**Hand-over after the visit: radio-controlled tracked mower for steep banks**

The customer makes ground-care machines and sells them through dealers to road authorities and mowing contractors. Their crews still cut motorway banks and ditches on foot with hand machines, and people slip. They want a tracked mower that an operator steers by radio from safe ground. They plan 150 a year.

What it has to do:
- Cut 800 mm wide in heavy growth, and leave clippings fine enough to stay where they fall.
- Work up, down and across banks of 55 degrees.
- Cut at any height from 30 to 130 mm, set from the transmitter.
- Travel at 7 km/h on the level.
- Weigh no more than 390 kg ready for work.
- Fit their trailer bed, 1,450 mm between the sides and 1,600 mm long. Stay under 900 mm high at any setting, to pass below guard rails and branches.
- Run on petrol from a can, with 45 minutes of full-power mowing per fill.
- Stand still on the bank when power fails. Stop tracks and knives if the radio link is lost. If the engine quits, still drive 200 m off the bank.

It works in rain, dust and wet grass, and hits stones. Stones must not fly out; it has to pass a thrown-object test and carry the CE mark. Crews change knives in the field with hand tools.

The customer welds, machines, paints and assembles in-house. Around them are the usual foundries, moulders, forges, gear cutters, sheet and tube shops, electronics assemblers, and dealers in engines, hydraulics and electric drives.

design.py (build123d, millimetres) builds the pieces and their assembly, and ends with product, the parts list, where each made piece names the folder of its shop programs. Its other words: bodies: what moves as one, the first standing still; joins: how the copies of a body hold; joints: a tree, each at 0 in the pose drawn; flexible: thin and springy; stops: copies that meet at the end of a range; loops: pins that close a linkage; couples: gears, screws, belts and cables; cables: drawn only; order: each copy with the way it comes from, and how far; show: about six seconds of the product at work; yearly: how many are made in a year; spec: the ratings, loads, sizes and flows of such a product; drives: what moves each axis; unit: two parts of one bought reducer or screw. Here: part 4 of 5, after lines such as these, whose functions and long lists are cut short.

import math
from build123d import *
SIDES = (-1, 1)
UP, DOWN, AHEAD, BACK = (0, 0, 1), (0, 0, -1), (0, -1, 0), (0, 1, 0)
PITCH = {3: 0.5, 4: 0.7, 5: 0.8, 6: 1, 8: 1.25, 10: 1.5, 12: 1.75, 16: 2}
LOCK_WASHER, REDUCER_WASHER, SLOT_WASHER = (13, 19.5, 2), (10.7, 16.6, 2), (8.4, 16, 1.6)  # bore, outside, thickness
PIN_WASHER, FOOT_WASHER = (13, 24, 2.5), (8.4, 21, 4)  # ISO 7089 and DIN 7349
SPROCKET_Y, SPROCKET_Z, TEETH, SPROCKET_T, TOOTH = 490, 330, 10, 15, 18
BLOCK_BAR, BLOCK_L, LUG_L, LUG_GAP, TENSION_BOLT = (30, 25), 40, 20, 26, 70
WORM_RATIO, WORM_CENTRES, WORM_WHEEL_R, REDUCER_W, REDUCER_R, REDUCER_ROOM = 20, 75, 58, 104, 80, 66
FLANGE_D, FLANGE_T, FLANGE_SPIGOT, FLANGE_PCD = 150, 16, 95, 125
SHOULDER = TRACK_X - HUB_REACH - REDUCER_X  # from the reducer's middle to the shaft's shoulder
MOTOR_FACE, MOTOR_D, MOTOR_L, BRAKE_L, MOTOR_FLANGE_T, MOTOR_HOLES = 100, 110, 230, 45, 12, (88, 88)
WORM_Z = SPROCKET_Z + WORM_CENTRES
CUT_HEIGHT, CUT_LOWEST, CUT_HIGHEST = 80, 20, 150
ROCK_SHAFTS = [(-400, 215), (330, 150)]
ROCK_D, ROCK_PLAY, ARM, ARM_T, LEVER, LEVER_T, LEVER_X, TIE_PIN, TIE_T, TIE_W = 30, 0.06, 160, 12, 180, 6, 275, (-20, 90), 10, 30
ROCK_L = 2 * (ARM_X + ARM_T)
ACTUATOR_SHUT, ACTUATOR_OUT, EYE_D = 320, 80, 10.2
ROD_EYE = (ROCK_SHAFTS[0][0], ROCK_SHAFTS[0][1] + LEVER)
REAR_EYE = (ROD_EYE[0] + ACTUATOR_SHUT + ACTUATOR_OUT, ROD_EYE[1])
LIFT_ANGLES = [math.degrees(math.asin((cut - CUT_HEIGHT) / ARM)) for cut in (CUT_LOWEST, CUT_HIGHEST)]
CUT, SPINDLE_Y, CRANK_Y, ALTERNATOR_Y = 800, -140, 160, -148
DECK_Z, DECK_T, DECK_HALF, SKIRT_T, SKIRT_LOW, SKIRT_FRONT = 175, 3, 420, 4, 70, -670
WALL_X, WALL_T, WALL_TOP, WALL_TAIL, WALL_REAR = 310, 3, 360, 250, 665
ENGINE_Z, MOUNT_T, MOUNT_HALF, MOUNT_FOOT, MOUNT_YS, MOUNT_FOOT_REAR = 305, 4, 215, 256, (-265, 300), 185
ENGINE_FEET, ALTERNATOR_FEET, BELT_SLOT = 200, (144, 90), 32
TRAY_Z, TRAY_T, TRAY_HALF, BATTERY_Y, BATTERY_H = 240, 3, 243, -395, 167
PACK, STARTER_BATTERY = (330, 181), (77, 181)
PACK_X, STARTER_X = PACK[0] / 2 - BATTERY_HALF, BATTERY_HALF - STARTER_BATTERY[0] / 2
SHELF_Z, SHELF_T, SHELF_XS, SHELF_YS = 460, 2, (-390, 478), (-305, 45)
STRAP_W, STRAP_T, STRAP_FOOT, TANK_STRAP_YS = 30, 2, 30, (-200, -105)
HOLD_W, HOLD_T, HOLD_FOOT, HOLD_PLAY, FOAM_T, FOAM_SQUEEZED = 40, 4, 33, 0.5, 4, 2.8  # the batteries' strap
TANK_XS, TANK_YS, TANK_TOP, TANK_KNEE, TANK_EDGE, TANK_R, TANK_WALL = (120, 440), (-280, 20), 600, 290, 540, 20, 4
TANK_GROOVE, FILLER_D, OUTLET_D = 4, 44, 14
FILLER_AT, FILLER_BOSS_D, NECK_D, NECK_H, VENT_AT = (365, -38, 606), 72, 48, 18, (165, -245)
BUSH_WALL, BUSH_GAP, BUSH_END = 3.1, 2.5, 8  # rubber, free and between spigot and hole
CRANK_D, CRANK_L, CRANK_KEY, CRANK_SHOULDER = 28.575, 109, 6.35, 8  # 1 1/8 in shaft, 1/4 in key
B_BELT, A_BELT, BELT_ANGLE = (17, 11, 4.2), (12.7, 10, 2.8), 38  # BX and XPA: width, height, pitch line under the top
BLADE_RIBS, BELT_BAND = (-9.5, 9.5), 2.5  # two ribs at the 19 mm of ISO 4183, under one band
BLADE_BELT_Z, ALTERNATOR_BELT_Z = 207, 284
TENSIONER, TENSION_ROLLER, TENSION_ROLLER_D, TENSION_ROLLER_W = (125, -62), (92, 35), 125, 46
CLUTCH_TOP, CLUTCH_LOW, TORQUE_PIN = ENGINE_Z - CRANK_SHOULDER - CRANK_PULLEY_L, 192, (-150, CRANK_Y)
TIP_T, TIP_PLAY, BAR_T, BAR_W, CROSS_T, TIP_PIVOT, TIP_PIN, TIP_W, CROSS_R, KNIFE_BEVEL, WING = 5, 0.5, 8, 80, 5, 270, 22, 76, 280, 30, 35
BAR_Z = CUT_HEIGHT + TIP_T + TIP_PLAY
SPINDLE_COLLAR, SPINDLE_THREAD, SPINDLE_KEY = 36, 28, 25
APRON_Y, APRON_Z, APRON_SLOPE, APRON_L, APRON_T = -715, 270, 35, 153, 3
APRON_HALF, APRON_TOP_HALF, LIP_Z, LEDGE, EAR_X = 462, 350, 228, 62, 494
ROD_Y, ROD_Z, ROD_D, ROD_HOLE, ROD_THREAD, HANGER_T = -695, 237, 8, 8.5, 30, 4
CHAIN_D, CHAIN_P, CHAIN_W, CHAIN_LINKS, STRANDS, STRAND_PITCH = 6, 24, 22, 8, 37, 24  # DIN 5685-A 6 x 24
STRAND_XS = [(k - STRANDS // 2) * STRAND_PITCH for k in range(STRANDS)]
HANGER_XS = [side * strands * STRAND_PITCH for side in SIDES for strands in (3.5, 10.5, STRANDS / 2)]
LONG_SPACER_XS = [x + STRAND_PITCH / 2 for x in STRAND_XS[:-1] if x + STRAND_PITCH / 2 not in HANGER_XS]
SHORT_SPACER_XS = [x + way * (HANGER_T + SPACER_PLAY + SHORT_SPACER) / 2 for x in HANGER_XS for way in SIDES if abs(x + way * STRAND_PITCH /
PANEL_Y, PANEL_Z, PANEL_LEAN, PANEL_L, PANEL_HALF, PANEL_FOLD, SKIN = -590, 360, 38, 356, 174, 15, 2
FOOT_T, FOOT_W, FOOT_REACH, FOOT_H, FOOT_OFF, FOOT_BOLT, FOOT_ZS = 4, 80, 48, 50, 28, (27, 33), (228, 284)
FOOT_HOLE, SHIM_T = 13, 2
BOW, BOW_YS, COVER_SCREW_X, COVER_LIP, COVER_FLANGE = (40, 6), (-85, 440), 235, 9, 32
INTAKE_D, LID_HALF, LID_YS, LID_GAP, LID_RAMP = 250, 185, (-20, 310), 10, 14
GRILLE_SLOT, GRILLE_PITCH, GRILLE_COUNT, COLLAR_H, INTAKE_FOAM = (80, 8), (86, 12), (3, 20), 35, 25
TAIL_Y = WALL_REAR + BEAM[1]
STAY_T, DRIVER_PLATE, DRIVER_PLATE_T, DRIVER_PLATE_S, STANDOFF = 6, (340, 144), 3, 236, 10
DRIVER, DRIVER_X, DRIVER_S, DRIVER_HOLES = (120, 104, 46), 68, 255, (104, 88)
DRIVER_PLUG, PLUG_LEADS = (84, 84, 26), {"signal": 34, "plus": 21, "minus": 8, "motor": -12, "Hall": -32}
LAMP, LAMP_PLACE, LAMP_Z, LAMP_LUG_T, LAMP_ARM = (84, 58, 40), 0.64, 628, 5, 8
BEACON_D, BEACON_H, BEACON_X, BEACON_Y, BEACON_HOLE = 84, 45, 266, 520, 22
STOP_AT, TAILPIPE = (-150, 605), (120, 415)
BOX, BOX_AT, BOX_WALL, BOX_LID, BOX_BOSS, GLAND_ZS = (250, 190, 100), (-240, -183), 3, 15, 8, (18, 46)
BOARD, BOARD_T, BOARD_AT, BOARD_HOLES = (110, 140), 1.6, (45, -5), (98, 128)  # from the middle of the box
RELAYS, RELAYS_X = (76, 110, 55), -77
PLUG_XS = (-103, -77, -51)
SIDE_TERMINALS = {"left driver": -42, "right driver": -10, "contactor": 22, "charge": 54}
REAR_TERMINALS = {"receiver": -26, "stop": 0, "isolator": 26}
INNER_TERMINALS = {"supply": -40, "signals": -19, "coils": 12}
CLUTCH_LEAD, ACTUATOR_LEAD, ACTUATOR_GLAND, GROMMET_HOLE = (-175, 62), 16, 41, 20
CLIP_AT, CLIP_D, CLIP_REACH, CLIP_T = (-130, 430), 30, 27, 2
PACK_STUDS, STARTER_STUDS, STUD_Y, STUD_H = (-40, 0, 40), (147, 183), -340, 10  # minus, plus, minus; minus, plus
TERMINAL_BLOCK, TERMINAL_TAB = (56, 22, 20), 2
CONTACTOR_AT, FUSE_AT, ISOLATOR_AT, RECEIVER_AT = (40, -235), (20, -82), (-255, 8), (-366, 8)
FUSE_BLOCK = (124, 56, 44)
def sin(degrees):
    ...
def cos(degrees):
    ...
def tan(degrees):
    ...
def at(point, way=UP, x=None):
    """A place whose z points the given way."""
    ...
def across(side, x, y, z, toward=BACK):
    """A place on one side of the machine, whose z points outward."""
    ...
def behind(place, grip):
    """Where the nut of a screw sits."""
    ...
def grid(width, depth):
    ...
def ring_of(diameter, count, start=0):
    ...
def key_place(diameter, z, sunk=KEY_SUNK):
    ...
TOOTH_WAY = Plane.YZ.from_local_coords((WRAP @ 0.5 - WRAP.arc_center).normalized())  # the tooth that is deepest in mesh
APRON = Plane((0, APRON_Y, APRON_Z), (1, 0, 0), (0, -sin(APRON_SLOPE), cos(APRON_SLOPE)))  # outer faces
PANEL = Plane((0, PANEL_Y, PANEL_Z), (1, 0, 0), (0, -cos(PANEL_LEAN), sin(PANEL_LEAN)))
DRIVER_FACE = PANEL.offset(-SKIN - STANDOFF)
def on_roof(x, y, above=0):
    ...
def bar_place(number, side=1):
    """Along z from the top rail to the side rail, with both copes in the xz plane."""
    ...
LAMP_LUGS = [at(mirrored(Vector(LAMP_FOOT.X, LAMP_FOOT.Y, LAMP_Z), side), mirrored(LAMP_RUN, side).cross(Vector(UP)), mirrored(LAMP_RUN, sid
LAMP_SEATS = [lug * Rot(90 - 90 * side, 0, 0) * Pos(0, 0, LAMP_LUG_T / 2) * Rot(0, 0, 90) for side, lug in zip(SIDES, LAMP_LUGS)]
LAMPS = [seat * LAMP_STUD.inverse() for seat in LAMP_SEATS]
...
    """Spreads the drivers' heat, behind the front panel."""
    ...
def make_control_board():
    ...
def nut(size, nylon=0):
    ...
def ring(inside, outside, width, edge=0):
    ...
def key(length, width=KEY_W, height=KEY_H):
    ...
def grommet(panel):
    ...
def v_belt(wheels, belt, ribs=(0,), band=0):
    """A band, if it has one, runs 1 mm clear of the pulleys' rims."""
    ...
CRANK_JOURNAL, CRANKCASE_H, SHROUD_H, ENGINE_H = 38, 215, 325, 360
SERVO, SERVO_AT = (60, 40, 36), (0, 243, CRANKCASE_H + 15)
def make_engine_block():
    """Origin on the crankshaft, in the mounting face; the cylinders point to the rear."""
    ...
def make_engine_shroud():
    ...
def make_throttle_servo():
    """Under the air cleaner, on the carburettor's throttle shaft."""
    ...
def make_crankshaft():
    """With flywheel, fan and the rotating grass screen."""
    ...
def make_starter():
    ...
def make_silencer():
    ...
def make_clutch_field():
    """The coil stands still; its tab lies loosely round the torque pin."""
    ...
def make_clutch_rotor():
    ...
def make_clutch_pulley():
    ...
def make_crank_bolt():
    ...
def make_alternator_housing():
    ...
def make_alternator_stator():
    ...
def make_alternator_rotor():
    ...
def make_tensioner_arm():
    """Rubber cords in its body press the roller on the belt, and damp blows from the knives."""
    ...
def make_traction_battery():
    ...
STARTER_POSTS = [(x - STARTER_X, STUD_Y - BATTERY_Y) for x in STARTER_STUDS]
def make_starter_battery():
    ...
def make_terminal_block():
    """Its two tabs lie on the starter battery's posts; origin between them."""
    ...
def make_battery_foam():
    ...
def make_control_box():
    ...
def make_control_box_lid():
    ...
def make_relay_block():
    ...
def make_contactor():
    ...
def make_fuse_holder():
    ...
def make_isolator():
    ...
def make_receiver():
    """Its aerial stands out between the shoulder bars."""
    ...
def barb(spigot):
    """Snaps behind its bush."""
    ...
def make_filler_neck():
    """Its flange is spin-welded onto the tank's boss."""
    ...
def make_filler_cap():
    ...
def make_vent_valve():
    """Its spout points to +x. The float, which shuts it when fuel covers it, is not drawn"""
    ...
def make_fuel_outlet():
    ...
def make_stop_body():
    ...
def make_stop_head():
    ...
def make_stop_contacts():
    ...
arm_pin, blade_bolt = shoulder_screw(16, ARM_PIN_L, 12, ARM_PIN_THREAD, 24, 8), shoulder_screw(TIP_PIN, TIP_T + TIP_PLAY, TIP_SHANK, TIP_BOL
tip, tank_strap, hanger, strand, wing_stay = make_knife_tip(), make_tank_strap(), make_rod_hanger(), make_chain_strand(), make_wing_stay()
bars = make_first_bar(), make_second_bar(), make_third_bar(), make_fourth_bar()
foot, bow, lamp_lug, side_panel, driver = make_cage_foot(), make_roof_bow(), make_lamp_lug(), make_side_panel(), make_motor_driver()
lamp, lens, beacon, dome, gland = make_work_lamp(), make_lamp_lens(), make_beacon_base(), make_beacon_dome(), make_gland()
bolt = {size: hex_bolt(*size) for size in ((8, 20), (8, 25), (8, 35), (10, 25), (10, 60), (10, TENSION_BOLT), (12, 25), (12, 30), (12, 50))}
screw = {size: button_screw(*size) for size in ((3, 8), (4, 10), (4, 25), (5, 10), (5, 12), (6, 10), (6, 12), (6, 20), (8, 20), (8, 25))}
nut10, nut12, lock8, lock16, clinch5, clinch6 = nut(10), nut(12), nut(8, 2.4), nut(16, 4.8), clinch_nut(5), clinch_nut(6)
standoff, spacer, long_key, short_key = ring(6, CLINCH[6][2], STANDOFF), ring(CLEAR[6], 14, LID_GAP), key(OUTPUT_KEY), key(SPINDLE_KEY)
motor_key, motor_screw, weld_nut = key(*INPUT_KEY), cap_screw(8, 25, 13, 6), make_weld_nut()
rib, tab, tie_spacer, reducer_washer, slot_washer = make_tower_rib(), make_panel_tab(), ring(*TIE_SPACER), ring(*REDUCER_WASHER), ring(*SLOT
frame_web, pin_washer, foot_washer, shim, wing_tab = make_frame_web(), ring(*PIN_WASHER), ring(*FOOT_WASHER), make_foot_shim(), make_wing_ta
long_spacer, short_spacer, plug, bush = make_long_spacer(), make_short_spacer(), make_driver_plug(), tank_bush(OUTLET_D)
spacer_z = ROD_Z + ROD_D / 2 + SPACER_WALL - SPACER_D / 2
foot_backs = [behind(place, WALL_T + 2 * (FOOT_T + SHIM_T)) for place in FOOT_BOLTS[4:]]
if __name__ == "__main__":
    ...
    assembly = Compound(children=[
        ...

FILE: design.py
        *[place * tip for place in TIPS],  # Knife tip
        *[behind(place, CUT_HEIGHT - BAR_Z) * blade_bolt for place in TIPS],  # Blade bolt
        *[place * Pos(0, 0, BAR_Z + BAR_T - CUT_HEIGHT) * lock16 for place in TIPS],  # Blade nut

        make_engine_mount(),  # Engine mount-1
        Pos(*CLUTCH_LEAD, ENGINE_Z) * grommet(MOUNT_T),  # Mount grommet-1
        *[place * screw[8, 20] for place in MOUNT_BOLTS],  # Mount screw
        *[place * screw[8, 25] for place in DOUBLER_BOLTS],  # Doubler screw
        *[Pos(place.position.X, place.position.Y, DECK_Z + MOUNT_T) * lock8 for place in MOUNT_BOLTS + DOUBLER_BOLTS],  # Mount nut
        CRANK * make_engine_block(),  # Engine block-1
        CRANK * make_engine_shroud(),  # Engine shroud-1
        CRANK * make_crankshaft(),  # Crankshaft-1
        CRANK * make_starter(),  # Starter-1
        CRANK * make_silencer(),  # Silencer-1
        CRANK * make_throttle_servo(),  # Throttle servo-1
        CRANK * Pos(0, 0, SHROUD_H) * ring(INTAKE_D + SKIN - INTAKE_FOAM, INTAKE_D + SKIN + INTAKE_FOAM, INTAKE_FOAM),  # Intake foam-1
        *[place * bolt[10, 25] for place in ENGINE_BOLTS],  # Engine bolt
        CRANK * key_place(CRANK_D, -58, 3.5) * key(90, CRANK_KEY, CRANK_KEY),  # Crank key-1
        Pos(0, CRANK_Y, CLUTCH_TOP) * make_crank_pulley(),  # Crank pulley-1

        Pos(0, CRANK_Y) * make_clutch_field(),  # Clutch field-1
        Pos(0, CRANK_Y) * make_clutch_rotor(),  # Clutch rotor-1
        Pos(0, CRANK_Y) * make_clutch_pulley(),  # Clutch pulley-1
        at((0, CRANK_Y, CLUTCH_LOW), DOWN) * make_crank_bolt(),  # Crank bolt-1
        Pos(*TORQUE_PIN, ENGINE_Z) * bolt[10, 60],  # Torque pin-1
        behind(Pos(*TORQUE_PIN, ENGINE_Z), MOUNT_T) * nut(10, 3),  # Torque pin nut-1
        ALTERNATOR * make_alternator_housing(),  # Alternator housing-1
        ALTERNATOR * Pos(0, 0, 29) * make_alternator_stator(),  # Alternator stator-1
        ALTERNATOR * make_alternator_rotor(),  # Alternator rotor-1
        *[place * slot_washer for place in ALTERNATOR_BOLTS],  # Alternator washer
        *[place * Pos(0, 0, SLOT_WASHER[2]) * bolt[8, 20] for place in ALTERNATOR_BOLTS],  # Alternator bolt
        make_tensioner_arm(),  # Tensioner arm-1
        Pos(*TENSION_ROLLER, BLADE_BELT_Z - TENSION_ROLLER_W / 2) * ring(17.1, TENSION_ROLLER_D, TENSION_ROLLER_W, 1),  # Tensioner roller-1
        Pos(*TENSIONER, ENGINE_Z) * bolt[10, 25],  # Tensioner bolt-1
        Pos(0, 0, BLADE_BELT_Z) * v_belt(BLADE_WHEELS, B_BELT, BLADE_RIBS, BELT_BAND),  # Blade belt-1
        Pos(0, 0, ALTERNATOR_BELT_Z) * v_belt(ALTERNATOR_WHEELS, A_BELT),  # Alternator belt-1

        Pos(PACK_X, BATTERY_Y, TRAY_Z) * make_traction_battery(),  # Traction battery-1
        Pos(STARTER_X, BATTERY_Y, TRAY_Z) * make_starter_battery(),  # Starter battery-1
        Pos(0, BATTERY_Y) * make_battery_strap(),  # Battery strap-1
        Pos(0, BATTERY_Y, HOLD_Z - FOAM_T) * make_battery_foam(),  # Battery foam-1
        *[place * screw[6, 12] for place in BATTERY_SCREWS],  # Battery screw
        *[behind(place, HOLD_T + TRAY_T) * clinch6 for place in BATTERY_SCREWS],  # Battery nut
        Pos(sum(STARTER_STUDS) / 2, STUD_Y, TRAY_Z + BATTERY_H + STUD_H) * make_terminal_block(),  # Terminal block-1
        *[place * screw[6, 10] for place in TERMINAL_SCREWS],  # Terminal screw
        make_shelf(),  # Shelf-1
        *[place * screw[6, 10] for place in SHELF_SCREWS],  # Shelf screw
        *[behind(place, SHELF_T + WALL_T) * clinch6 for place in SHELF_SCREWS],  # Shelf nut
        make_fuel_tank(),  # Fuel tank-1
        FILLER * make_filler_neck(),  # Filler neck-1
        FILLER * make_filler_cap(),  # Filler cap-1
        VENT * bush,  # Vent bush-1
        VENT * Pos(0, 0, BUSH_GAP) * make_vent_valve(),  # Vent valve-1
        OUTLET * bush,  # Outlet bush-1
        OUTLET * Pos(0, 0, BUSH_GAP) * make_fuel_outlet(),  # Fuel outlet-1
        *[Pos(0, y) * tank_strap for y in TANK_STRAP_YS],  # Tank strap
        *[place * screw[6, 10] for place in TANK_SCREWS],  # Tank screw
        *[behind(place, STRAP_T + SHELF_T) * clinch6 for place in TANK_SCREWS],  # Tank nut
        CONTROL_BOX * make_control_box(),  # Control box-1
        CONTROL_BOX * Pos(0, 0, BOX[2] - BOX_LID) * make_control_box_lid(),  # Control box lid-1
        *[CONTROL_BOX * Pos(x, y, BOX[2]) * screw[4, 25] for x, y in LID_POSTS],  # Box screw
        *[CONTROL_BOX * seat * gland for seat in GLAND_SEATS],  # Gland
        BOARD_PLACE * make_control_board(),  # Control board-1
        *[BOARD_PLACE * Pos(x, y, BOARD_T) * screw[3, 8] for x, y in grid(*BOARD_HOLES)],  # Board screw
        RELAYS_PLACE * make_relay_block(),  # Relay block-1
        *[RELAYS_PLACE * Pos(0, side * (RELAYS[1] / 2 + 7), 3) * screw[4, 10] for side in SIDES],  # Relay screw
        Pos(*CONTACTOR_AT, SHELF_Z) * make_contactor(),  # Contactor-1
        Pos(*FUSE_AT, SHELF_Z) * make_fuse_holder(),  # Fuse holder-1
        Pos(*ISOLATOR_AT, SHELF_Z) * make_isolator(),  # Isolator-1
        Pos(*RECEIVER_AT, SHELF_Z) * make_receiver(),  # Receiver-1
        *[place * screw[5, 10] for place in UNIT_SCREWS],  # Unit screw

        make_apron(),  # Apron-1
        *[across(1, x, ROD_Y, ROD_Z) * hanger for x in HANGER_XS],  # Rod hanger
        make_hood_stay(),  # Hood stay-1
        *[place * Pos(0, 0, -SKIN - STAY_T) * wing_stay for place in HOOD_SCREWS[4:]],  # Wing stay
        *[place * screw[6, 12] for place in APRON_SCREWS],  # Apron screw
        *[behind(place, APRON_T + DECK_T) * clinch6 for place in APRON_SCREWS],  # Apron nut
        Pos(0, ROD_Y, ROD_Z) * make_chain_rod(),  # Chain rod-1
        across(-1, EAR_X, ROD_Y, ROD_Z) * lock8,  # Rod nut-1
        behind(across(-1, EAR_X, ROD_Y, ROD_Z), APRON_T) * nut(8),  # Rod counter nut-1
        *[Pos(x, ROD_Y, ROD_Z + ROD_D / 2) * strand for x in STRAND_XS],  # Chain strand
        *[across(1, x, ROD_Y, spacer_z) * long_spacer for x in LONG_SPACER_XS],  # Long spacer
        *[across(1, x, ROD_Y, spacer_z) * short_spacer for x in SHORT_SPACER_XS],  # Short spacer

        make_top_rail(),  # Top rail-1
        make_left_side_rail(),  # Left side rail-1
        make_right_side_rail(),  # Right side rail-1
        *[bar_place(0, side) * bars[0] for side in SIDES],  # First bar
        *[bar_place(1, side) * bars[1] for side in SIDES],  # Second bar
        *[bar_place(2, side) * bars[2] for side in SIDES],  # Third bar
        *[bar_place(3, side) * bars[3] for side in SIDES],  # Fourth bar
        make_left_rear_bar(),  # Left rear bar-1
        make_right_rear_bar(),  # Right rear bar-1
        *[place * foot for place in FEET],  # Cage foot
        *[on_roof(0, y, -BOW[1] / 2) * bow for y in BOW_YS],  # Roof bow
        *[place * lamp_lug for place in LAMP_LUGS],  # Lamp lug
        *[place * Pos(0, 0, -SKIN - STAY_T) * tab for place in TAB_SCREWS],  # Panel tab
        *[place * Pos(0, 0, -SKIN - STAY_T) * wing_tab for place in WING_TAB_SCREWS],  # Wing tab
        make_front_panel(),  # Front panel-1
        *[place * screw[6, 10] for place in HOOD_SCREWS + TAB_SCREWS + WING_TAB_SCREWS],  # Hood screw
        *[place * at((-SHIM_T, 0, 0), (1, 0, 0), BACK) * shim for place in FEET],  # Foot shim
        *[place * foot_washer for place in FOOT_BOLTS + foot_backs],  # Foot washer
        *[place * Pos(0, 0, FOOT_WASHER[2]) * bolt[8, 25] for place in FOOT_BOLTS[:4]],  # Front foot bolt
        *[place * Pos(0, 0, FOOT_WASHER[2]) * bolt[8, 35] for place in FOOT_BOLTS[4:]],  # Rear foot bolt
        *[behind(place, WALL_T + SHIM_T + FOOT_T) * weld_nut for place in FOOT_BOLTS[:4]],  # Weld nut
        *[place * Pos(0, 0, FOOT_WASHER[2]) * lock8 for place in foot_backs],  # Foot nut
        make_driver_plate(),  # Driver plate-1
        *[place * Pos(0, 0, -SKIN - STANDOFF) * standoff for place in PANEL_SCREWS],  # Standoff
        *[place * screw[6, 10] for place in PANEL_SCREWS],  # Panel screw
        *[place * driver for place in DRIVERS],  # Motor driver
        *[place * plug for place in DRIVERS],  # Driver plug
        *[place * screw[5, 12] for place in DRIVER_SCREWS],  # Driver screw
        *[behind(place, 5 + DRIVER_PLATE_T) * clinch5 for place in DRIVER_SCREWS],  # Driver nut
        *[place * lamp for place in LAMPS],  # Work lamp
        *[place * lens for place in LAMPS],  # Lamp lens
        *[behind(seat, LAMP_LUG_T) * lock8 for seat in LAMP_SEATS],  # Lamp nut
        make_top_cover(),  # Top cover-1
        on_roof(0, CRANK_Y, -COLLAR_H) * make_intake_collar(),  # Intake collar-1
        *[place * screw[6, 10] for place in COVER_SCREWS],  # Cover screw
        make_intake_lid(),  # Intake lid-1
        *[place * Pos(0, 0, -SKIN - LID_GAP) * spacer for place in LID_SCREWS],  # Lid spacer
        *[place * screw[6, 20] for place in LID_SCREWS],  # Lid screw
        *[behind(place, 2 * SKIN + LID_GAP) * clinch6 for place in LID_SCREWS],  # Lid nut
        *[place * beacon for place in BEACONS],  # Beacon base
        BEACONS[0] * dome,  # Red dome-1
        BEACONS[1] * dome,  # Amber dome-1
        *[place * screw[5, 10] for place in BEACON_SCREWS],  # Beacon screw
        *[Pos(side * (WALL_X + SKIN / 2), 0) * side_panel for side in SIDES],  # Side panel
        *[place * screw[6, 10] for place in SIDE_LOW_SCREWS],  # Side screw
        *[behind(place, SKIN + WALL_T) * clinch6 for place in SIDE_LOW_SCREWS],  # Side nut
        *[place * screw[6, 10] for place in SIDE_TOP_SCREWS + TAIL_SCREWS],  # Eaves screw
        *[behind(place, 2 * SKIN) * clinch6 for place in SIDE_TOP_SCREWS + TAIL_SCREWS],  # Eaves nut
        make_rear_panel(),  # Rear panel-1
        *[place * screw[6, 10] for place in BEAM_SCREWS],  # Beam screw
        STOP * make_stop_body(),  # Stop body-1
        STOP * make_stop_head(),  # Stop head-1
        behind(STOP, SKIN) * ring(22, 29, 6),  # Stop nut-1
        behind(STOP, 13) * make_stop_contacts(),  # Stop contacts-1
    ])


# ================================================================ the product's description
def copies(name, *numbers):
    return [f"{name}-{n}" for n in numbers]


def every(name, count):
    return copies(name, *range(1, count + 1))


def made(material, finish, *names, **more):
    return {name: {"folder": name.lower().replace(" ", "_"), "material": material, "finish": finish, **more} for name in names}


def standard(size, *names, finish="zinc steel"):
    return {name: {"bought": size, "finish": finish} for name in names}


def locked(size, *names):
    return standard(f"{size} with locking patch", *names)


def unit(size, parts):
    """Parts of a bought unit: name to (material, finish, grams, threads...)."""
    return {name: {"bought": size, "material": material, "finish": finish, "grams": grams, **({"threads": threads} if threads else {})}
            for name, (material, finish, grams, *threads) in parts.items()}


def thread(size, start, end, male=False, pitch=None):
    return {"male": male, "d": size, "pitch": pitch or PITCH[size], "from": list(start), "to": list(end)}


def tapped(size, spots, start, end):
    return [thread(size, (x, y, start), (x, y, end)) for x, y in spots]


def put(names, way=None, travel=60):
    step = {"put": [names] if isinstance(names, str) else names}
    return {**step, "from": list(way), "travel": travel} if way else step


def steer(names, *path):
    return {**put(names), "path": [list(move) for move in path]}


def each(name, places, travel=30, first=1, way=1):
    """Copies that go in along their own axes; those that come from one side go in one step."""
    steps = {}
    for number, place in enumerate(places, first):
        steps.setdefault(tuple(round(way * v, 4) + 0 for v in Plane(place).z_dir), []).append(f"{name}-{number}")
    return [put(names, toward, travel) for toward, names in steps.items()]


def group(name, steps, way, travel):
    return [{"group": name, "steps": steps}, put(f"@{name}", way, travel)]


def placed(steps):
    return [name for step in steps for name in (placed(step["steps"]) if "group" in step else step["put"]) if name[0] != "@"]


def joined(how, firsts, seconds):
    """Each of the firsts with one of the seconds, which are shared out evenly."""
    return [[name, seconds[k * len(seconds) // len(firsts)], how] for k, name in enumerate(firsts)]


def hinge(name, on, point, axis=(1, 0, 0), **more):
    return {"name": name, "type": "hinge", "on": on, "moves": name, "at": list(point), "axis": list(axis), **more}


def cable(diameter, finish, *corners, bodies=None):
    """Straights through the corners, with bends of four diameters' radius. bodies: {corner: body} where it isn't the deck."""
    points, through = [Vector(c) for c in corners], []
    for k, point in enumerate(points):
        body = (bodies or {}).get(k, "deck")
        into, out = point - points[max(k - 1, 0)], points[min(k + 1, len(points) - 1)] - point
        if k in (0, len(points) - 1):
            through.append([body, list(point), list((into + out).normalized())])
        else:
            cut = min(4 * diameter * tan(into.get_angle(out) / 2), 0.48 * into.length * (2 if k == 1 else 1), 0.48 * out.length * (2 if k == len(points) - 2 else 1))
            through += [[body, list(point + run.normalized() * way * cut), list(run.normalized())] for run, way in ((into, -1), (out, 1))]
    return {"d": diameter, "finish": finish, "through": through}


HANDS = {-1: "left", 1: "right"}
PAIR = [(1, -1), (2, 1)]  # copy number, side
WHEEL_NAMES = [f"{hand} {name}" for hand in HANDS.values() for name in ("front idler", "rear idler", "front roller", "middle roller", "rear roller")]
WHEEL_COPIES = [name for k in (0, 1) for name in copies("Idler", 2 * k + 1, 2 * k + 2) + copies("Road roller", 3 * k + 1, 3 * k + 2, 3 * k + 3)]
REDUCER_PARTS = ("Reducer housing", "Reducer flange", "Reducer cover", "Output shaft", "Worm wheel", "Worm")
SHAFT_END_PARTS = ("End washer", "Lock washer", "End bolt")
MOTOR_PARTS = ("Motor housing", "Motor stator", "Motor rotor", "Hall board", "Motor brake")
WALLS, SIDE_RAILS = ["Left wall-1", "Right wall-1"], ["Left side rail-1", "Right side rail-1"]
LEVERS, BAR_NAMES = every("Front lever", 2) + every("Rear lever", 2), ("First bar", "Second bar", "Third bar", "Fourth bar")
REAR_BARS = ["Left rear bar-1", "Right rear bar-1"]


def out(side):
    return side, 0, 0


def bearing(name, number):
    return [f"{name} bearing inner-{number}", f"{name} bearing outer-{number}"]


def wheel_steps(k):
    side = SIDES[k // 5]
    return group(WHEEL_NAMES[k], [
        put(WHEEL_COPIES[k]), put(bearing("Wheel", 2 * k + 1), out(side)), put(f"Axle-{k + 1}", out(-side), 100), put(bearing("Wheel", 2 * k + 2), out(-side)),
        put(f"Dust cap-{2 * k + 1}", out(side), 20), put(f"Dust cap-{2 * k + 2}", out(-side), 20)], DOWN, 160)


def end_steps(n, way):
    return [put(f"End washer-{n}", way, 20), put(f"Lock washer-{n}", way, 20), put(f"End bolt-{n}", way, 40)]


def drive_steps(n, side):
    def parts(singles, *pairs):
        return put([f"{piece}-{n}" for piece in singles] + [name for piece in pairs for name in copies(piece, 2 * n - 1, 2 * n)])

    motor = group(f"{HANDS[side]} motor", [parts(MOTOR_PARTS, "Motor bearing"), put(f"Motor key-{n}", out(1), 70)], AHEAD, 50)
    screws = put(copies("Motor screw", *range(4 * n - 3, 4 * n + 1)), AHEAD, 30)
    return [*group(f"{HANDS[side]} drive", [parts(REDUCER_PARTS, "Output bearing", "Worm bearing"), put(f"Output seal-{n}", out(side), 70), *motor, screws], out(-side), 200),
            *(put(copies(piece, *range(4 * n - 3, 4 * n + 1)), out(side), 30) for piece in ("Reducer washer", "Reducer bolt")), put(f"Output key-{n}", TOOTH_WAY, 20),
            *group(f"{HANDS[side]} sprocket", [put(f"Sprocket hub-{n}"), put(f"Sprocket-{n}", out(side), 30),
                                               put(copies("Sprocket bolt", *range(5 * n - 4, 5 * n + 1)), out(side), 35)], out(side), 120),
            *end_steps(n, out(side)), {"put": [f"Track-{n}"], "in_place": "wound"}]  # an endless track, levered on with the idler slack


def rock_steps(k):
    """Levers between the walls, the shaft through them, then the arms on its ends."""
    ends = [(2 * k + n, side) for n, side in PAIR]
    return [*(step for n, side in ends for step in group(f"lever {n}", [put(LEVERS[n - 1]), put(f"Rock hub-{n}", out(side), 30)], UP, 320)),
            put(f"Rock shaft-{k + 1}", out(1), ROCK_L),
            *(step for n, side in ends for step in group(f"arm {n}", [put(f"Lift arm-{n}"), put(f"Rock hub-{n + 4}", out(-side), 30),
                                                                     put(f"Arm bush-{n}", out(side), 20)], out(side), 60)),
            put(copies("Spring pin", *(n + j for n, _ in ends for j in (0, 4))), UP, 60)]


chassis_steps = [
    put("Chassis plate-1"), put(every("Cross tube", 2), UP, 150), put("Chassis plate-2", out(1)),
    *(step for n, side in PAIR for step in (put(copies("Frame stub", 3 * n - 2, 3 * n - 1, 3 * n) + copies("Tower rib", 2 * n - 1, 2 * n), out(side)), put(f"Frame web-{n}", out(side)),
      *group(f"{HANDS[side]} track frame", [put(f"Track frame-{n}"), put(f"Tension lug-{2 * n - 1}", out(side), 30), put(f"Tension lug-{2 * n}", out(-side), 30)],
             out(side), 100))),
    *(step for k in range(len(WHEELS)) for step in wheel_steps(k)),
    *each("Axle bolt", [end for k, end in enumerate(WHEEL_ENDS) if k % 10 >= 2]), *each("Tension block", FORK_ENDS), *each("Fork bolt", FORK_ENDS, 55),
    *(step for n in range(1, 5) for step in group(f"tensioner {n}", [put(f"Tension bolt-{n}"), put(f"Tension nut-{n}", AHEAD, 75)], BACK, 55)),
    *drive_steps(*PAIR[0]), *drive_steps(*PAIR[1])]
frame_steps = [
    put("Deck top-1"), put("Deck doubler-1", DOWN, 120), put(["Left skirt-1", "Right skirt-1"], DOWN, 220), put(WALLS, UP, 250), *(put(copies("Wall boss", n, n + 2), out(side), 40) for n, side in PAIR),
    put("Rear beam-1", BACK), put(every("Actuator post", 2), UP, 300), put(every("Post web", 2), BACK, 100), put("Battery tray-1", UP, 300),
    *each("Weld nut", FOOT_BOLTS[:4], 10, way=-1),
    *each("Apron nut", APRON_SCREWS, 6, way=-1), *each("Battery nut", BATTERY_SCREWS, 6, way=-1),
    *each("Side nut", SIDE_LOW_SCREWS, 6, way=-1), *each("Hatch nut", HATCH_SCREWS, 6, way=-1),
    *each("Clip nut", CLIP_SCREWS, 6, way=-1), *each("Wall grommet", GROMMETS, 15), *each("Cable clip", CLIP_SCREWS, 60), *each("Clip screw", CLIP_SCREWS, 60),
    *each("Rock bush", BOSS_MOUTHS), *rock_steps(0), *rock_steps(1),
    put(every("Tie spacer", 4), UP, 250), put(every("Tie rod", 2), UP, 250),
    *(step for n, side in PAIR for step in (put(copies("Tie pin", n, n + 2), out(-side), 35), put(copies("Tie nut", n, n + 2), out(side), 12)))]
spindle_steps = [
    *group("spindle", [put("Spindle-1"), put(bearing("Spindle", 1), DOWN), put("Spindle housing-1", UP, 130), put(bearing("Spindle", 2), UP),
                       steer("Spindle key-1", (10, 0, 0), (0, 0, -50)), put("Spindle key-2", out(1), 20)], DOWN, 170), *each("Housing bolt", HOUSING_BOLTS),
    put("Spindle pulley-1", UP), *end_steps(4, UP), put("Knife carrier-1", DOWN), *end_steps(3, DOWN)]
knife_steps = [
    put("Deck hatch-1", DOWN, 120), *each("Hatch screw", HATCH_SCREWS),
    put("Cross knife-1", DOWN), *group("knife bar", [put("Knife bar-1"), put(every("Knife tip", 2), DOWN, 30), put(every("Blade bolt", 2), DOWN, 40),
                                                     put(every("Blade nut", 2), UP, 25)], DOWN, 60), *each("Knife bolt", KNIFE_BOLTS)]
power_steps = [  # both belts are endless, and are laid in with the alternator slid up and the tensioner swung clear
    *group("power unit", [
        put("Engine mount-1"), put("Mount grommet-1", UP, 15), put("Torque pin-1", UP, 70), put("Torque pin nut-1", DOWN, 65),
        put(["Tensioner arm-1", "Tensioner roller-1"], DOWN, 150), put("Tensioner bolt-1", UP, 30),
        put(["Engine block-1", "Engine shroud-1", "Crankshaft-1", "Starter-1", "Silencer-1", "Throttle servo-1"], UP, 130), *each("Engine bolt", ENGINE_BOLTS),
        put("Intake foam-1", UP, 50),
        put(["Alternator housing-1", "Alternator stator-1", "Alternator rotor-1"], UP, 80), *each("Alternator washer", ALTERNATOR_BOLTS),
        *each("Alternator bolt", ALTERNATOR_BOLTS),
        put("Crank key-1", out(1), 20), put("Crank pulley-1", DOWN, 130), {"put": ["Alternator belt-1"], "in_place": "wound"},
        put(["Clutch field-1", "Clutch rotor-1", "Clutch pulley-1"], DOWN, 110), put("Crank bolt-1", DOWN, 40)], UP, 320),
    *each("Mount screw", MOUNT_BOLTS), *each("Doubler screw", DOUBLER_BOLTS, 40), put(every("Mount nut", 6), UP, 20), {"put": ["Blade belt-1"], "in_place": "wound"},
    *(step for n, side in PAIR for step in (
        steer([f"Actuator {part}-{n}" for part in ("housing", "motor", "rod")], (0, 0, 26.5), (-side * 12, 0, 0), (0, 0, 200)),
        put(copies("Eye pin", n, n + 2), out(side), 60), put(copies("Eye nut", n, n + 2), out(-side), 16)))]
supply_steps = [
    put("Traction battery-1", UP, 250), put("Starter battery-1", UP, 250),
    *group("battery strap", [put("Battery strap-1"), put("Battery foam-1", DOWN, 180)], UP, 250), *each("Battery screw", BATTERY_SCREWS),
    put("Terminal block-1", UP, 30), *each("Terminal screw", TERMINAL_SCREWS),
    *group("shelf", [
        put("Shelf-1"), *each("Tank nut", TANK_SCREWS, 8, way=-1), *each("Shelf nut", SHELF_SCREWS, 8, way=-1),
        *group("control box", [put("Control box-1"), *each("Gland", GLAND_SEATS, 15), put(["Control board-1", "Relay block-1"], UP, 100),
                               put(every("Board screw", 4), UP, 100),
                               put(every("Relay screw", 2), UP, 100), put("Control box lid-1", UP, 20), put(every("Box screw", 4), UP, 30)], UP, 60),
        put(["Contactor-1", "Fuse holder-1", "Isolator-1", "Receiver-1"], UP, 120), *each("Unit screw", UNIT_SCREWS),
        *group("tank", [put("Fuel tank-1"), put("Filler neck-1", UP, 20), put("Filler cap-1", UP, 30), *each("Vent bush", [VENT]), *each("Outlet bush", [OUTLET]),
                        *each("Vent valve", [VENT]), *each("Fuel outlet", [OUTLET])], UP, 100),
        put(every("Tank strap", 2), UP, 160), *each("Tank screw", TANK_SCREWS)], UP, 250),
    *(steer(copies("Shelf screw", 2 * n - 1, 2 * n), (0, 0, -20), (side * 250, 0, 0)) for n, side in PAIR)]
apron_steps = [
    *group("apron", [put("Apron-1"), put(every("Rod hanger", len(HANGER_XS)), DOWN, 50), put(["Hood stay-1", *every("Wing stay", 2)], UP, 30)], APRON.z_dir, 120),
    *each("Apron screw", APRON_SCREWS),
    put([*every("Chain strand", STRANDS), *every("Long spacer", len(LONG_SPACER_XS)), *every("Short spacer", len(SHORT_SPACER_XS)), "Rod counter nut-1"], DOWN, 250),
    put("Chain rod-1", out(1), 2 * EAR_X + 40), put("Rod nut-1", out(-1), 20),
    *(put(f"Side panel-{n}", out(side), 40) for n, side in PAIR), *each("Side screw", SIDE_LOW_SCREWS)]
body_steps = frame_steps + spindle_steps + power_steps + knife_steps + supply_steps + apron_steps
hood_steps = [
    *group("hood", [
        put("Top rail-1"), put(every("Roof bow", 2), UP, 30),
        *(step for n, side in PAIR for step in (
            put([f"{name}-{n}" for name in BAR_NAMES], (side, 0, -0.25), 40), put(REAR_BARS[n - 1], out(side), 40), put(SIDE_RAILS[n - 1], (side, 0, -0.5), 80))),
        put(every("Cage foot", 6), DOWN, 70), put(every("Lamp lug", 2), UP, 30), put(every("Panel tab", 2), -PANEL.y_dir, 30), *each("Wing tab", WING_TAB_SCREWS),
        *(step for (n, _), seat in zip(PAIR, LAMP_SEATS) for step in (put([f"Work lamp-{n}", f"Lamp lens-{n}"], Plane(seat).z_dir, 40),
            put(f"Lamp nut-{n}", -Plane(seat).z_dir, 20)))],
        UP, 500),
    put(every("Foot shim", 6), UP, 50), *each("Foot washer", FOOT_BOLTS[:4], 50), *each("Front foot bolt", FOOT_BOLTS[:4], 50),
    *(steer(copies(piece, first + 2 * n - 1, first + 2 * n), (way * side * 70, 0, 0), (0, 150, 0))
      for piece, first, way in (("Foot washer", 4, 1), ("Rear foot bolt", 0, 1), ("Foot washer", 8, -1), ("Foot nut", 0, -1)) for n, side in PAIR),
    *group("front panel", [
        put("Driver plate-1"), *each("Standoff", PANEL_SCREWS, 15, way=-1), *each("Driver nut", DRIVER_SCREWS, 8, way=-1), *each("Motor driver", DRIVERS),
        *each("Driver screw", DRIVER_SCREWS, 50), put("Front panel-1", PANEL.z_dir, 30), *each("Panel screw", PANEL_SCREWS),
        *each("Driver plug", DRIVERS)], PANEL.z_dir, 150),
    *each("Hood screw", HOOD_SCREWS + TAB_SCREWS + WING_TAB_SCREWS),
    *group("top cover", [
        put("Top cover-1"), put("Intake collar-1", DOWN, 50),
        *each("Eaves nut", SIDE_TOP_SCREWS + TAIL_SCREWS, 8, way=-1), *each("Lid nut", LID_SCREWS, 8, way=-1), *each("Lid spacer", LID_SCREWS),
        put("Intake lid-1", UP, 30), *each("Lid screw", LID_SCREWS), put(["Beacon base-1", "Red dome-1"], UP, 30), put(["Beacon base-2", "Amber dome-1"], UP, 30),
        *each("Beacon screw", BEACON_SCREWS)], UP, 100), *each("Cover screw", COVER_SCREWS),
    *group("rear panel", [put("Rear panel-1"), put(["Stop body-1", "Stop head-1"], BACK, 30), put("Stop nut-1", AHEAD, 30), put("Stop contacts-1", AHEAD, 30)], BACK, 150),
    *each("Eaves screw", SIDE_TOP_SCREWS + TAIL_SCREWS, 15), *each("Beam screw", BEAM_SCREWS)]

riding = {
    **{name: [*copies("Rock shaft", k + 1), *LEVERS[2 * k:2 * k + 2],
              *(f"{piece}-{2 * k + n}" for n in (1, 2) for piece in ("Lift arm", "Arm bush", "Tie pin", "Tie spacer", "Tie nut")),
              *(f"{piece}-{2 * k + n}" for n in (1, 2, 5, 6) for piece in ("Rock hub", "Spring pin"))] for k, name in enumerate(("lift", "rear rock"))},
    **{f"{HANDS[side]} tie rod": [f"Tie rod-{n}"] for n, side in PAIR},
    **{f"{HANDS[side]} actuator": [f"Actuator housing-{n}", f"Actuator motor-{n}", f"Eye pin-{n + 2}", f"Eye nut-{n + 2}"] for n, side in PAIR},
    **{f"{HANDS[side]} ram": [f"Actuator rod-{n}", f"Eye pin-{n}", f"Eye nut-{n}"] for n, side in PAIR},
    "crankshaft": ["Crankshaft-1", "Crank key-1", "Crank pulley-1", "Clutch rotor-1", "Clutch pulley-1", "Crank bolt-1"],
    "spindle": ["Spindle-1", "Spindle pulley-1", "Knife carrier-1", "Cross knife-1", "Knife bar-1", *(f"{piece}-{n}" for piece in SHAFT_END_PARTS for n in (3, 4)),
                *(name for piece in ("Spindle bearing inner", "Spindle key", "Knife bolt", "Blade bolt", "Blade nut") for name in every(piece, 2))],
    **{f"strand {n}": [f"Chain strand-{n}"] for n in range(1, STRANDS + 1)},
    "first tip": ["Knife tip-1"], "second tip": ["Knife tip-2"],
    "alternator": ["Alternator rotor-1"], "belt roller": ["Tensioner roller-1"], "stop button": ["Stop head-1"]}
RAM_RANGE = [math.dist(REAR_EYE, (ROD_EYE[0] + LEVER * sin(a), ROCK_SHAFTS[0][1] + LEVER * cos(a))) - ACTUATOR_SHUT - ACTUATOR_OUT for a in LIFT_ANGLES[::-1]]

S235, S355, C45, WEAR = "mild steel S235", "structural steel S355", "steel C45", "wear steel 450 HB"
YELLOW, BLACK, ZINC, BLACKENED = "#ffbe0a paint", "#26272a paint", "zinc steel", "blackened steel"
TIP_SWING = [-165.2, 114.1]  # until the lift wing meets the bar
ENGINE = "petrol V-twin engine 810 cc 20 kW, vertical shaft 1 1/8 in, electric start, with automatic choke, oil pressure switch, throttle servo and silencer"
RED_LEAD, BLACK_LEAD, GREY_LEAD, ORANGE_LEAD = "red rubber", "black rubber", "grey rubber", "orange rubber"

STUD_TOP, LOW_ROW, TOP_ROW = TRAY_Z + BATTERY_H + STUD_H, SHELF_Z + GLAND_ZS[0], SHELF_Z + GLAND_ZS[1]
BOARD_X, BOARD_Y = BOX_AT[0] + BOARD_AT[0], BOX_AT[1] + BOARD_AT[1]
PLUGS, PLUG_FRONT, PLUG_REAR = [BOX_AT[0] + x for x in PLUG_XS], BOX_AT[1] - RELAYS[1] / 2, BOX_AT[1] + RELAYS[1] / 2

ISOLATOR_FACE, CONTACTOR_FRONT = ISOLATOR_AT[0] + 30, CONTACTOR_AT[1] - 30
STUD_SIDE, FUSE_FRONT, REGULATOR_Z = STUD_TOP - STUD_H / 2, FUSE_AT[1] - FUSE_BLOCK[1] / 2, ENGINE_Z + 70
LOOP_X, LOOP_Z, MOTOR_LOOP_X = 215, 452, 405
TERMINAL_PLUG = ((sum(STARTER_STUDS) - TERMINAL_BLOCK[0]) / 2, STUD_Y - 10 - TERMINAL_BLOCK[1] / 2, STUD_TOP + 5)


def on_outlet(along):
    return (OUTLET * Pos(0, 0, BUSH_GAP + along)).position


def on_plug(side, lead, x=DRIVER_X + DRIVER_PLUG[0] / 2):
    """Where a lead leaves a driver's plug, or a point further out."""
    return DRIVER_FACE.from_local_coords((side * x, DRIVER_S + PLUG_LEADS[lead], -DRIVER[2] - DRIVER_PLUG[2] / 2))


def service_loop(side, lead, y, z):
    """A lead's last corners: it swings wide, so that the front panel comes 150 mm off before its plugs are pulled."""
    return (side * LOOP_X, y, z), on_plug(side, lead, LOOP_X), on_plug(side, lead)


def side_terminal(name, x=BOARD_X + BOARD[0] / 2 - 2):
    return x, BOARD_Y + SIDE_TERMINALS[name], LOW_ROW


def rear_terminal(name, y=BOARD_Y + BOARD[1] / 2 - 2):
    return BOARD_X + REAR_TERMINALS[name], y, LOW_ROW


def motor_cable(side, diameter, name, above, x):
    """In a service loop to the clip on the outside of the wall, then in a loop for the lift to the motor on the chassis."""
    z, box = WORM_Z - 68, SPROCKET_Y - MOTOR_FACE - MOTOR_L + 5
    clip_x, clip_z = side * (WALL_X + CLIP_T + CLIP_D / 2), CLIP_AT[1] - CLIP_REACH + above
    lead = cable(diameter, BLACK_LEAD, on_plug(side, name), on_plug(side, name, 160), (side * MOTOR_LOOP_X, on_plug(side, name).Y, clip_z + 25),
                 (side * MOTOR_LOOP_X, CLIP_AT[0] - 125, clip_z), (clip_x, CLIP_AT[0] - 45, clip_z), (clip_x, CLIP_AT[0] + 8, clip_z))
    lead["through"] += [["chassis", [side * x, box - 80, z - 18 + 1.5 * above], list(BACK)], ["chassis", [side * x, box, z], list(BACK)]]
    return lead


def signal_cable(side):
    name = f"{HANDS[side]} driver"
    turn = side_terminal(name, -62)
    return cable(6, GREY_LEAD, side_terminal(name), turn, (*turn[:2], 585), (side * 70, -300, 595), *service_loop(side, "signal", -305, 595))


def actuator_cable(side, *start):
    y, z = REAR_EYE[0] + ACTUATOR_LEAD, REAR_EYE[1] - ACTUATOR_GLAND
    return cable(6, BLACK_LEAD, *start, (side * 331, -325, z), (side * 331, y, z), (side * LEVER_X, y, z), (side * LEVER_X, REAR_EYE[0] - 7, z),
                 bodies={len(start) + 3: f"{HANDS[side]} actuator"})


def lamp_cable(side, *start):
    x, y, z = LAMPS[side > 0].position
    return cable(5, BLACK_LEAD, *start, (side * 478, -316, 494), (side * 528, -150, 525), (x, y + 48, z - 55), (x, y + 48, z), (x, y + LAMP[2] / 2, z))


def under_beacon(side, along, below):
    return on_roof(side * (BEACON_X - BEACON_HOLE - 8), BEACON_Y + along, SKIN - below).position


# 48 V rail: 30 Ah pack, and alternator, 83 A -> 100 A fuse; both -> 150 A fuse -> isolator -> contactor -> two drivers.
#   The common lead is 35 mm2, the branches 25 mm2. Each driver gives its motor 71 A, and 100 A at peak, by a cable of
#   3 x 16 mm2; a second cable serves Hall sensors and brake.
#   The pack's protection board tells the alternator's regulator what it may take: 30 A at most, until it is 85% full.
#   The rest of the pack is kept free for the drivers' braking current on the way down.
# 12 V rail: the engine's 16 A charging coil and the 18 Ah battery -> starter, and -> 30 A fuse -> relay block with its fuses.
#   Relays: clutch 4.5 A, starter solenoid, ignition with fuel valve and throttle servo, lift up and lift down 16 A, lamps and beacons 4 A.
#   The actuators' leads meet in the relay block: they keep each other in step, and both stop if one lags or meets 3000 N.
#   The minus poles of both rails are bonded at the batteries.
# The control board takes 12 V through the isolator's auxiliary contact, reads receiver, gyro, tilt sensor, pack voltage, cutting height and oil pressure,
#   and the pack's charge on the CAN line, which the regulator passes on. It keeps the pack's last quarter for leaving the bank without the engine. It
#   commands both drivers and the throttle servo, and switches the coils of the relays and the contactor. All coils but the lamps'
#   are fed through the receiver's stop relay and the stop button in series: either cuts tracks and lift without the processor,
#   the brakes close, and knives and engine stop.
#   The oil pressure switch reaches the board through the engine's harness and the relay block; without pressure the ignition is cut.
# Lugs, boots, ties, hose clips and the 1 A fuse in the lug of the pack's sense core are not drawn
cables = [
    cable(10, RED_LEAD, (110, ALTERNATOR_Y, REGULATOR_Z + 35), (110, ALTERNATOR_Y, 443), (-30, -222, 440), (-30, -134, 492), (-30, FUSE_FRONT, 492)),
    cable(10, BLACK_LEAD, (112, ALTERNATOR_Y - 40, REGULATOR_Z), (112, -235, REGULATOR_Z), (PACK_STUDS[2], -275, STUD_SIDE), (PACK_STUDS[2], STUD_Y + 9, STUD_SIDE)),
    cable(5, GREY_LEAD, (105, BATTERY_Y + PACK[1] / 2, REGULATOR_Z - 22), (105, ALTERNATOR_Y - 40, REGULATOR_Z - 22)),
    cable(5, GREY_LEAD, side_terminal("charge"), side_terminal("charge", -38), (*side_terminal("charge", -38)[:2], 445),
          (100, ALTERNATOR_Y + 14, 445), (100, ALTERNATOR_Y + 14, REGULATOR_Z + 35)),
    cable(12, RED_LEAD, (PACK_STUDS[1], STUD_Y, STUD_TOP), (PACK_STUDS[1], STUD_Y, 492), (-8, -200, 492), (-8, FUSE_FRONT, 492)),
    cable(12, RED_LEAD, (52, FUSE_FRONT + FUSE_BLOCK[1], 480), (52, -12, 480), (-130, 10, 480), (ISOLATOR_FACE, 10, 480)),
    cable(12, RED_LEAD, (ISOLATOR_FACE, 26, 498), (-150, 26, 498), (-60, -60, 520), (40, -140, 515), (40, CONTACTOR_AT[1] + 30, 515)),
    *(cable(10, RED_LEAD, (x, CONTACTOR_FRONT, 515), (x, -299, 515), *service_loop(side, "plus", -299, 515)) for side, x in zip(SIDES, (28, 52))),
    *(cable(10, BLACK_LEAD, (x, STUD_Y, STUD_TOP), (x, STUD_Y, LOOP_Z), *service_loop(side, "minus", STUD_Y, LOOP_Z)) for side, x in zip(SIDES, PACK_STUDS[::2])),
    cable(6, BLACK_LEAD, (PACK_STUDS[2] + 9, STUD_Y, STUD_SIDE), (STARTER_STUDS[0] - 9, STUD_Y, STUD_SIDE)),
    *(motor_cable(side, 20, "motor", 4.5, 388) for side in SIDES),
    *(motor_cable(side, 7, "Hall", -10, 366) for side in SIDES),
    *(signal_cable(side) for side in SIDES),
    cable(5, GREY_LEAD, side_terminal("contactor"), side_terminal("contactor", -45), (-45, CONTACTOR_AT[1], LOW_ROW), (CONTACTOR_AT[0] - 30, CONTACTOR_AT[1], LOW_ROW)),
    cable(6, GREY_LEAD, rear_terminal("receiver"), rear_terminal("receiver", -42), (-312, -42, LOW_ROW), (-312, 2, LOW_ROW), (RECEIVER_AT[0] + 20, 2, LOW_ROW)),
    cable(6, GREY_LEAD, rear_terminal("stop"), rear_terminal("stop", -38), (*rear_terminal("stop", -38)[:2], 600), (-250, 60, 615), (-250, 560, 615),
          (STOP_AT[0], 560, STOP_AT[1]), (STOP_AT[0], TAIL_Y + SKIN - 47, STOP_AT[1])),
    cable(6, GREY_LEAD, rear_terminal("isolator"), rear_terminal("isolator", -10), (ISOLATOR_FACE, -10, LOW_ROW)),
    *(cable(7, GREY_LEAD, (BOX_AT[0] + RELAYS_X + RELAYS[0] / 2, BOARD_Y + y, LOW_ROW), (BOARD_X - BOARD[0] / 2 + 2, BOARD_Y + y, LOW_ROW)) for y in INNER_TERMINALS.values()),
    cable(8, ORANGE_LEAD, (PLUGS[1], PLUG_FRONT, LOW_ROW), (PLUGS[1], -330, LOW_ROW), (-215, -322, 428), (55, -322, 428), (95, TERMINAL_PLUG[1], 425), TERMINAL_PLUG),
    *(cable(8, finish, (x, STUD_Y + 9, STUD_SIDE), (x, CRANK_Y - 52, STUD_SIDE)) for x, finish in zip(STARTER_STUDS, (BLACK_LEAD, RED_LEAD))),
    actuator_cable(-1, (PLUGS[0], PLUG_FRONT, LOW_ROW), (PLUGS[0], -325, LOW_ROW)),
    actuator_cable(1, (PLUGS[2], PLUG_FRONT, LOW_ROW), (PLUGS[2], -325, LOW_ROW), (-150, -320, LOW_ROW - 10), (331, -325, LOW_ROW - 10)),
    lamp_cable(-1, (PLUGS[0], PLUG_FRONT, TOP_ROW), (PLUGS[0], -325, TOP_ROW)),
    lamp_cable(1, (PLUGS[2], PLUG_FRONT, TOP_ROW), (PLUGS[2], -322, TOP_ROW)),
    cable(5, BLACK_LEAD, (PLUGS[0], PLUG_REAR, TOP_ROW), (PLUGS[0], -44, TOP_ROW), (-285, 45, 600), (-250, 130, 636), under_beacon(-1, -3, 40), under_beacon(-1, -3, 0)),
    cable(5, BLACK_LEAD, under_beacon(-1, 3, 0), under_beacon(-1, 3, 40), under_beacon(1, 0, 40), under_beacon(1, 0, 0)),
    cable(8, BLACK_LEAD, (PLUGS[1], PLUG_REAR, TOP_ROW), (PLUGS[1], -30, TOP_ROW), (-298, CRANK_Y - 65, ENGINE_Z + 185), (-150, CRANK_Y - 65, ENGINE_Z + 185)),
    cable(5, BLACK_LEAD, *((x, CRANK_Y + y, ENGINE_Z + z) for x, y, z in ((-150, -55, 195), (-240, -55, 195), (-240, SERVO_AT[1], 222), (-SERVO[0] / 2, SERVO_AT[1], 222)))),
    cable(5, BLACK_LEAD, (PLUGS[2], PLUG_REAR, TOP_ROW), (PLUGS[2], CLUTCH_LEAD[1], TOP_ROW), (PLUGS[2], CLUTCH_LEAD[1], 440), (*CLUTCH_LEAD, 430), (*CLUTCH_LEAD, 256),
          (-76 * cos(30), CRANK_Y - 76 * sin(30), 256)),
    # Fuel: a weighted pick-up hose, which falls to the tank's low side on a slope, the hose to the engine's pump, and the breather to its air cleaner
    cable(8, BLACK_LEAD, on_outlet(barb(OUTLET_D)[0][1]), on_outlet(-60), (OUTLET.position.X, sum(TANK_STRAP_YS) / 2, SHELF_Z + TANK_WALL + 4)),
    cable(10, BLACK_LEAD, on_outlet(22), (OUTLET.position.X, CRANK_Y - 65, ENGINE_Z + 185), (150, CRANK_Y - 65, ENGINE_Z + 185)),
    cable(8, BLACK_LEAD, *((VENT * Pos(y, 0, BUSH_GAP + 7)).position for y in (24, 190)), (VENT_AT[0], 20, 643), (VENT_AT[0], CRANK_Y + 205, 643), (115, CRANK_Y + 205, 643))]

product = {
    "name": "Remote-controlled tracked slope mower",
    "yearly": 150,
    "pieces": {
        **made(S355, BLACK, "Chassis plate", "Cross tube", "Frame stub", "Tower rib", "Frame web", "Deck doubler", "Actuator post", "Post web",
               "Lift arm", "Front lever", "Rear lever", "Rock hub", "Wall boss"),
        **made(S235, BLACK, "Track frame", "Deck top", "Left skirt", "Right skirt", "Left wall", "Right wall", "Rear beam", "Battery tray",
               "Engine mount", "Battery strap", "Deck hatch"),
        **made(S355, YELLOW, "Apron"),
        **made(S235, YELLOW, "Rod hanger", "Hood stay", "Wing stay", "Panel tab", "Wing tab", "Front panel", "Top rail", "Left side rail", "Right side rail", *BAR_NAMES,
               "Left rear bar", "Right rear bar", "Cage foot", "Roof bow", "Lamp lug", "Top cover", "Intake collar", "Intake lid",
               "Side panel", "Rear panel", "Shelf", "Tank strap"),
        **made(S235, BLACK, "Tension lug", threads=tapped(10, [(0, 0)], -LUG_L / 2, LUG_L / 2)),
        **made(S235, YELLOW, "Chain rod", threads=[thread(ROD_D, CHAIN_ROD[0], (CHAIN_ROD[0][0] + ROD_THREAD, 0, 0), True)]),
        **made(S235, ZINC, "Tension block", "End washer", "Tie rod", "Foot shim", "Long spacer", "Short spacer"),
        **made(C45, ZINC, "Axle", "Sprocket hub", "Rock shaft", "Knife carrier", "Crank pulley"),
        **made(WEAR, BLACK, "Sprocket"),
        **made("alloy steel 42CrMo4", BLACKENED, "Spindle"),
        **made("cast iron", BLACK, "Idler", "Road roller", "Spindle pulley"),
        **made(WEAR, BLACKENED, "Knife bar", "Knife tip", "Cross knife"),
        **made("aluminium 6061-T6", "aluminium", "Spindle housing", "Dust cap"),
        **made("aluminium 5052-H32", "aluminium", "Driver plate"),
        **made("HDPE", "#5c1512 plastic", "Fuel tank"),
        **made("FR4", "green", "Control board"),
        **unit("rubber track 180 x 60 x 48 with 10 mm ribs, steel cores and 96 screw-in steel spikes, 6 mm proud", {"Track": ("rubber", "#39373a rubber", 24100)}),
        **unit("globoid worm reducer size 75, 20:1, 260 N m, with output flange", {
            "Reducer housing": ("aluminium", BLACK, 2600, *(thread(8, (x, -MOTOR_FACE, WORM_CENTRES + z), (x, MOTOR_FLANGE_T - MOTOR_FACE, WORM_CENTRES + z))
                                                            for x, z in grid(*MOTOR_HOLES))),
            "Reducer cover": ("aluminium", BLACK, 450),
            "Reducer flange": ("aluminium", BLACK, 1300, *tapped(10, ring_of(FLANGE_PCD, 4, 45), REDUCER_W / 2 + FLANGE_T, REDUCER_W / 2)),
            "Output bearing": ("bearing steel", "bright steel", 230), "Worm bearing": ("bearing steel", "bright steel", 160),
            "Output shaft": ("alloy steel", "bright steel", 1800, *tapped(12, [(0, 0)], SHOULDER + 51, SHOULDER + 51 - SPINDLE_THREAD)),
            "Worm wheel": ("bronze", "bronze", 1800), "Worm": ("case-hardened steel", "bright steel", 1000)}),
        **unit("brushless motor 48 V 3 kW, 12 N m to 2400 rpm, 16 N m peak, 4500 rpm at most, IP65, with Hall sensors and 24 N m spring holding brake", {
            "Motor housing": ("aluminium", BLACK, 1850), "Motor stator": ("steel and copper", "copper", 5000), "Motor rotor": ("steel", "bright steel", 3000),
            "Motor bearing": ("bearing steel", "bright steel", 105), "Hall board": ("FR4", "green plastic", 15), "Motor brake": ("steel", BLACK, 1900)}),
        **unit("electric linear actuator 12 V, 6000 N, 5 mm/s, stroke 150, with Hall feedback, synchronising controller and overload cut-off set to 3000 N", {
            "Actuator housing": ("aluminium and zinc", "aluminium", 891), "Actuator motor": ("steel", "black paint", 525),
            "Actuator rod": ("stainless steel", "chrome", 564)}),
        **unit(ENGINE, {
            "Engine block": ("aluminium", "aluminium", 22500, *tapped(10, grid(ENGINE_FEET, ENGINE_FEET), 0, 28)), "Engine shroud": ("PA6", "black plastic", 3000),
            "Crankshaft": ("steel", "blackened steel", 12000, thread(11.11, (0, 0, -CRANK_L), (0, 0, 35 - CRANK_L), pitch=1.27)),
            "Starter": ("steel", "black paint", 2500), "Silencer": ("aluminised steel", "grey paint", 4000), "Throttle servo": ("PA6", "black plastic", 180)}),
        **unit("electromagnetic blade clutch with brake 12 V 55 W, 270 N m, bore 1 1/8 in, with two B grooves", {
            "Clutch field": ("steel and copper", "black paint", 1700), "Clutch rotor": ("steel", ZINC, 1600), "Clutch pulley": ("steel", ZINC, 2500)}),
        **unit("permanent-magnet alternator 48 V 4000 W with SPA pulley, and a regulator that takes its current limit from the battery over CAN and passes the line on", {
            "Alternator housing": ("aluminium", "aluminium", 2700, *tapped(8, grid(*ALTERNATOR_FEET), 0, 19)),
            "Alternator stator": ("steel and copper", "copper", 4900), "Alternator rotor": ("steel", ZINC, 3900)}),
        **unit("rubber-sprung belt tensioner, 400 N, with 125 mm ball-bearing roller", {
            "Tensioner arm": ("steel", "blue paint", 900, *tapped(10, [TENSIONER], ENGINE_Z - MOUNT_T, ENGINE_Z - MOUNT_T - 28)), "Tensioner roller": ("steel", ZINC, 800)}),
        "Blade belt": {"bought": "banded cogged aramid V-belt 2/BX 46, two ribs 17 x 11", "material": "rubber", "finish": "black rubber", "grams": 560, "flexible": True},
        "Alternator belt": {"bought": "cogged narrow V-belt XPA 969, 12.7 x 10", "material": "rubber", "finish": "black rubber", "grams": 105, "flexible": True},
        **unit("lithium iron phosphate battery 48 V 30 Ah, 300 A peak, IP67, with protection board, CAN port, thermistor and two minus terminals",
               {"Traction battery": ("ABS", "#22344d plastic", 14000)}),
        **unit("AGM starter battery 12 V 18 Ah", {"Starter battery": ("ABS", "black plastic", 5500, *tapped(6, STARTER_POSTS, BATTERY_H + STUD_H, BATTERY_H))}),
        **unit("battery terminal block for two M6 posts, with 30 A blade fuse and keyed plug", {"Terminal block": ("PA6", "red plastic", 45)}),
        **unit("self-adhesive EPDM foam strip 40 x 4", {"Battery foam": ("foam", "black rubber", 9)}),
        **unit("self-adhesive EPDM foam strip 25 x 25", {"Intake foam": ("foam", "black rubber", 60)}),
        **unit("brushless motor driver 48 V 80 A, 100 A peak, IP65, with field weakening, brake output and keyed lever-lock plug", {
            "Motor driver": ("aluminium", "aluminium", 800), "Driver plug": ("PA6", "black plastic", 180)}),
        **unit("enclosure IP65 250 x 190 x 100, with brass inserts and M16 entries", {
            "Control box": ("PC", "black plastic", 520, *tapped(5, BOX_FEET, 0, 9.5), *tapped(4, LID_POSTS, BOX[2] - BOX_LID, BOX[2] - BOX_LID - 14),
                            *tapped(3, [(x + BOARD_AT[0], y + BOARD_AT[1]) for x, y in grid(*BOARD_HOLES)], BOX_WALL + BOX_BOSS, BOX_WALL),
                            *tapped(4, [(RELAYS_X, side * (RELAYS[1] / 2 + 7)) for side in SIDES], BOX_WALL + BOX_BOSS, BOX_WALL),
                            *(thread(16, seat.position, (seat * Pos(0, 0, -BOX_WALL)).position, pitch=1.5) for seat in GLAND_SEATS)),
            "Control box lid": ("PC", "black plastic", 220)}),
        **unit("relay and fuse block 12 V, six 30 A changeover relays, keyed plugs", {"Relay block": ("PA6", "black plastic", 450)}),
        **unit("contactor 48 V 300 A, coil 12 V 6 W", {"Contactor": ("PA6", "black plastic", 430, *tapped(5, UNIT_FEET["contactor"], 0, 10))}),
        **unit("two-way fuse holder with ANL fuses 150 A and 100 A, 80 V", {"Fuse holder": ("PC", "black plastic", 320, *tapped(5, UNIT_FEET["fuse"], 0, 10))}),
        **unit("battery isolator switch 48 V 300 A, with 5 A auxiliary contact", {"Isolator": ("PA6", "red plastic", 250, *tapped(5, UNIT_FEET["isolator"], 0, 10))}),
        **unit("radio receiver 2.4 GHz 5 V, IP67, with aerial, and a 5 A stop relay that opens on the transmitter's stop button or on loss of signal",
               {"Receiver": ("ABS", "black plastic", 110, *tapped(5, UNIT_FEET["receiver"], 0, 10))}),
        **unit("spin-weld filler neck 48 mm, with vented screw cap and roll-over valve", {
            "Filler neck": ("HDPE", "black plastic", 18, thread(NECK_D, (0, 0, 5), (0, 0, NECK_H), True, 4)),
            "Filler cap": ("HDPE", "black plastic", 40, thread(NECK_D, (0, 0, 6), (0, 0, NECK_H), pitch=4))}),
        **unit("push-in roll-over vent valve 14 mm, for 5 mm hose", {"Vent valve": ("acetal (POM)", "black plastic", 12)}),
        **unit("push-in tank outlet 14 mm with weighted pick-up and strainer, for 6 mm hose", {"Fuel outlet": ("acetal (POM)", "black plastic", 30)}),
        **unit("NBR tank bush for a 14 mm spigot in a 19 mm hole", dict.fromkeys(("Outlet bush", "Vent bush"), ("rubber NBR", "black rubber", 3))),
        **unit("emergency stop switch with 40 mm mushroom for a 22 mm hole, twist release, 2 NC 10 A", {
            "Stop body": ("PA6", "black plastic", 14, thread(22, (0, 0, -13), (0, 0, -0.5), True, 1.5)), "Stop head": ("PA6", "red plastic", 14),
            "Stop nut": ("PA6", "grey plastic", 4, thread(22, (0, 0, 0), (0, 0, 6), pitch=1.5)), "Stop contacts": ("PA6", "grey plastic", 28)}),
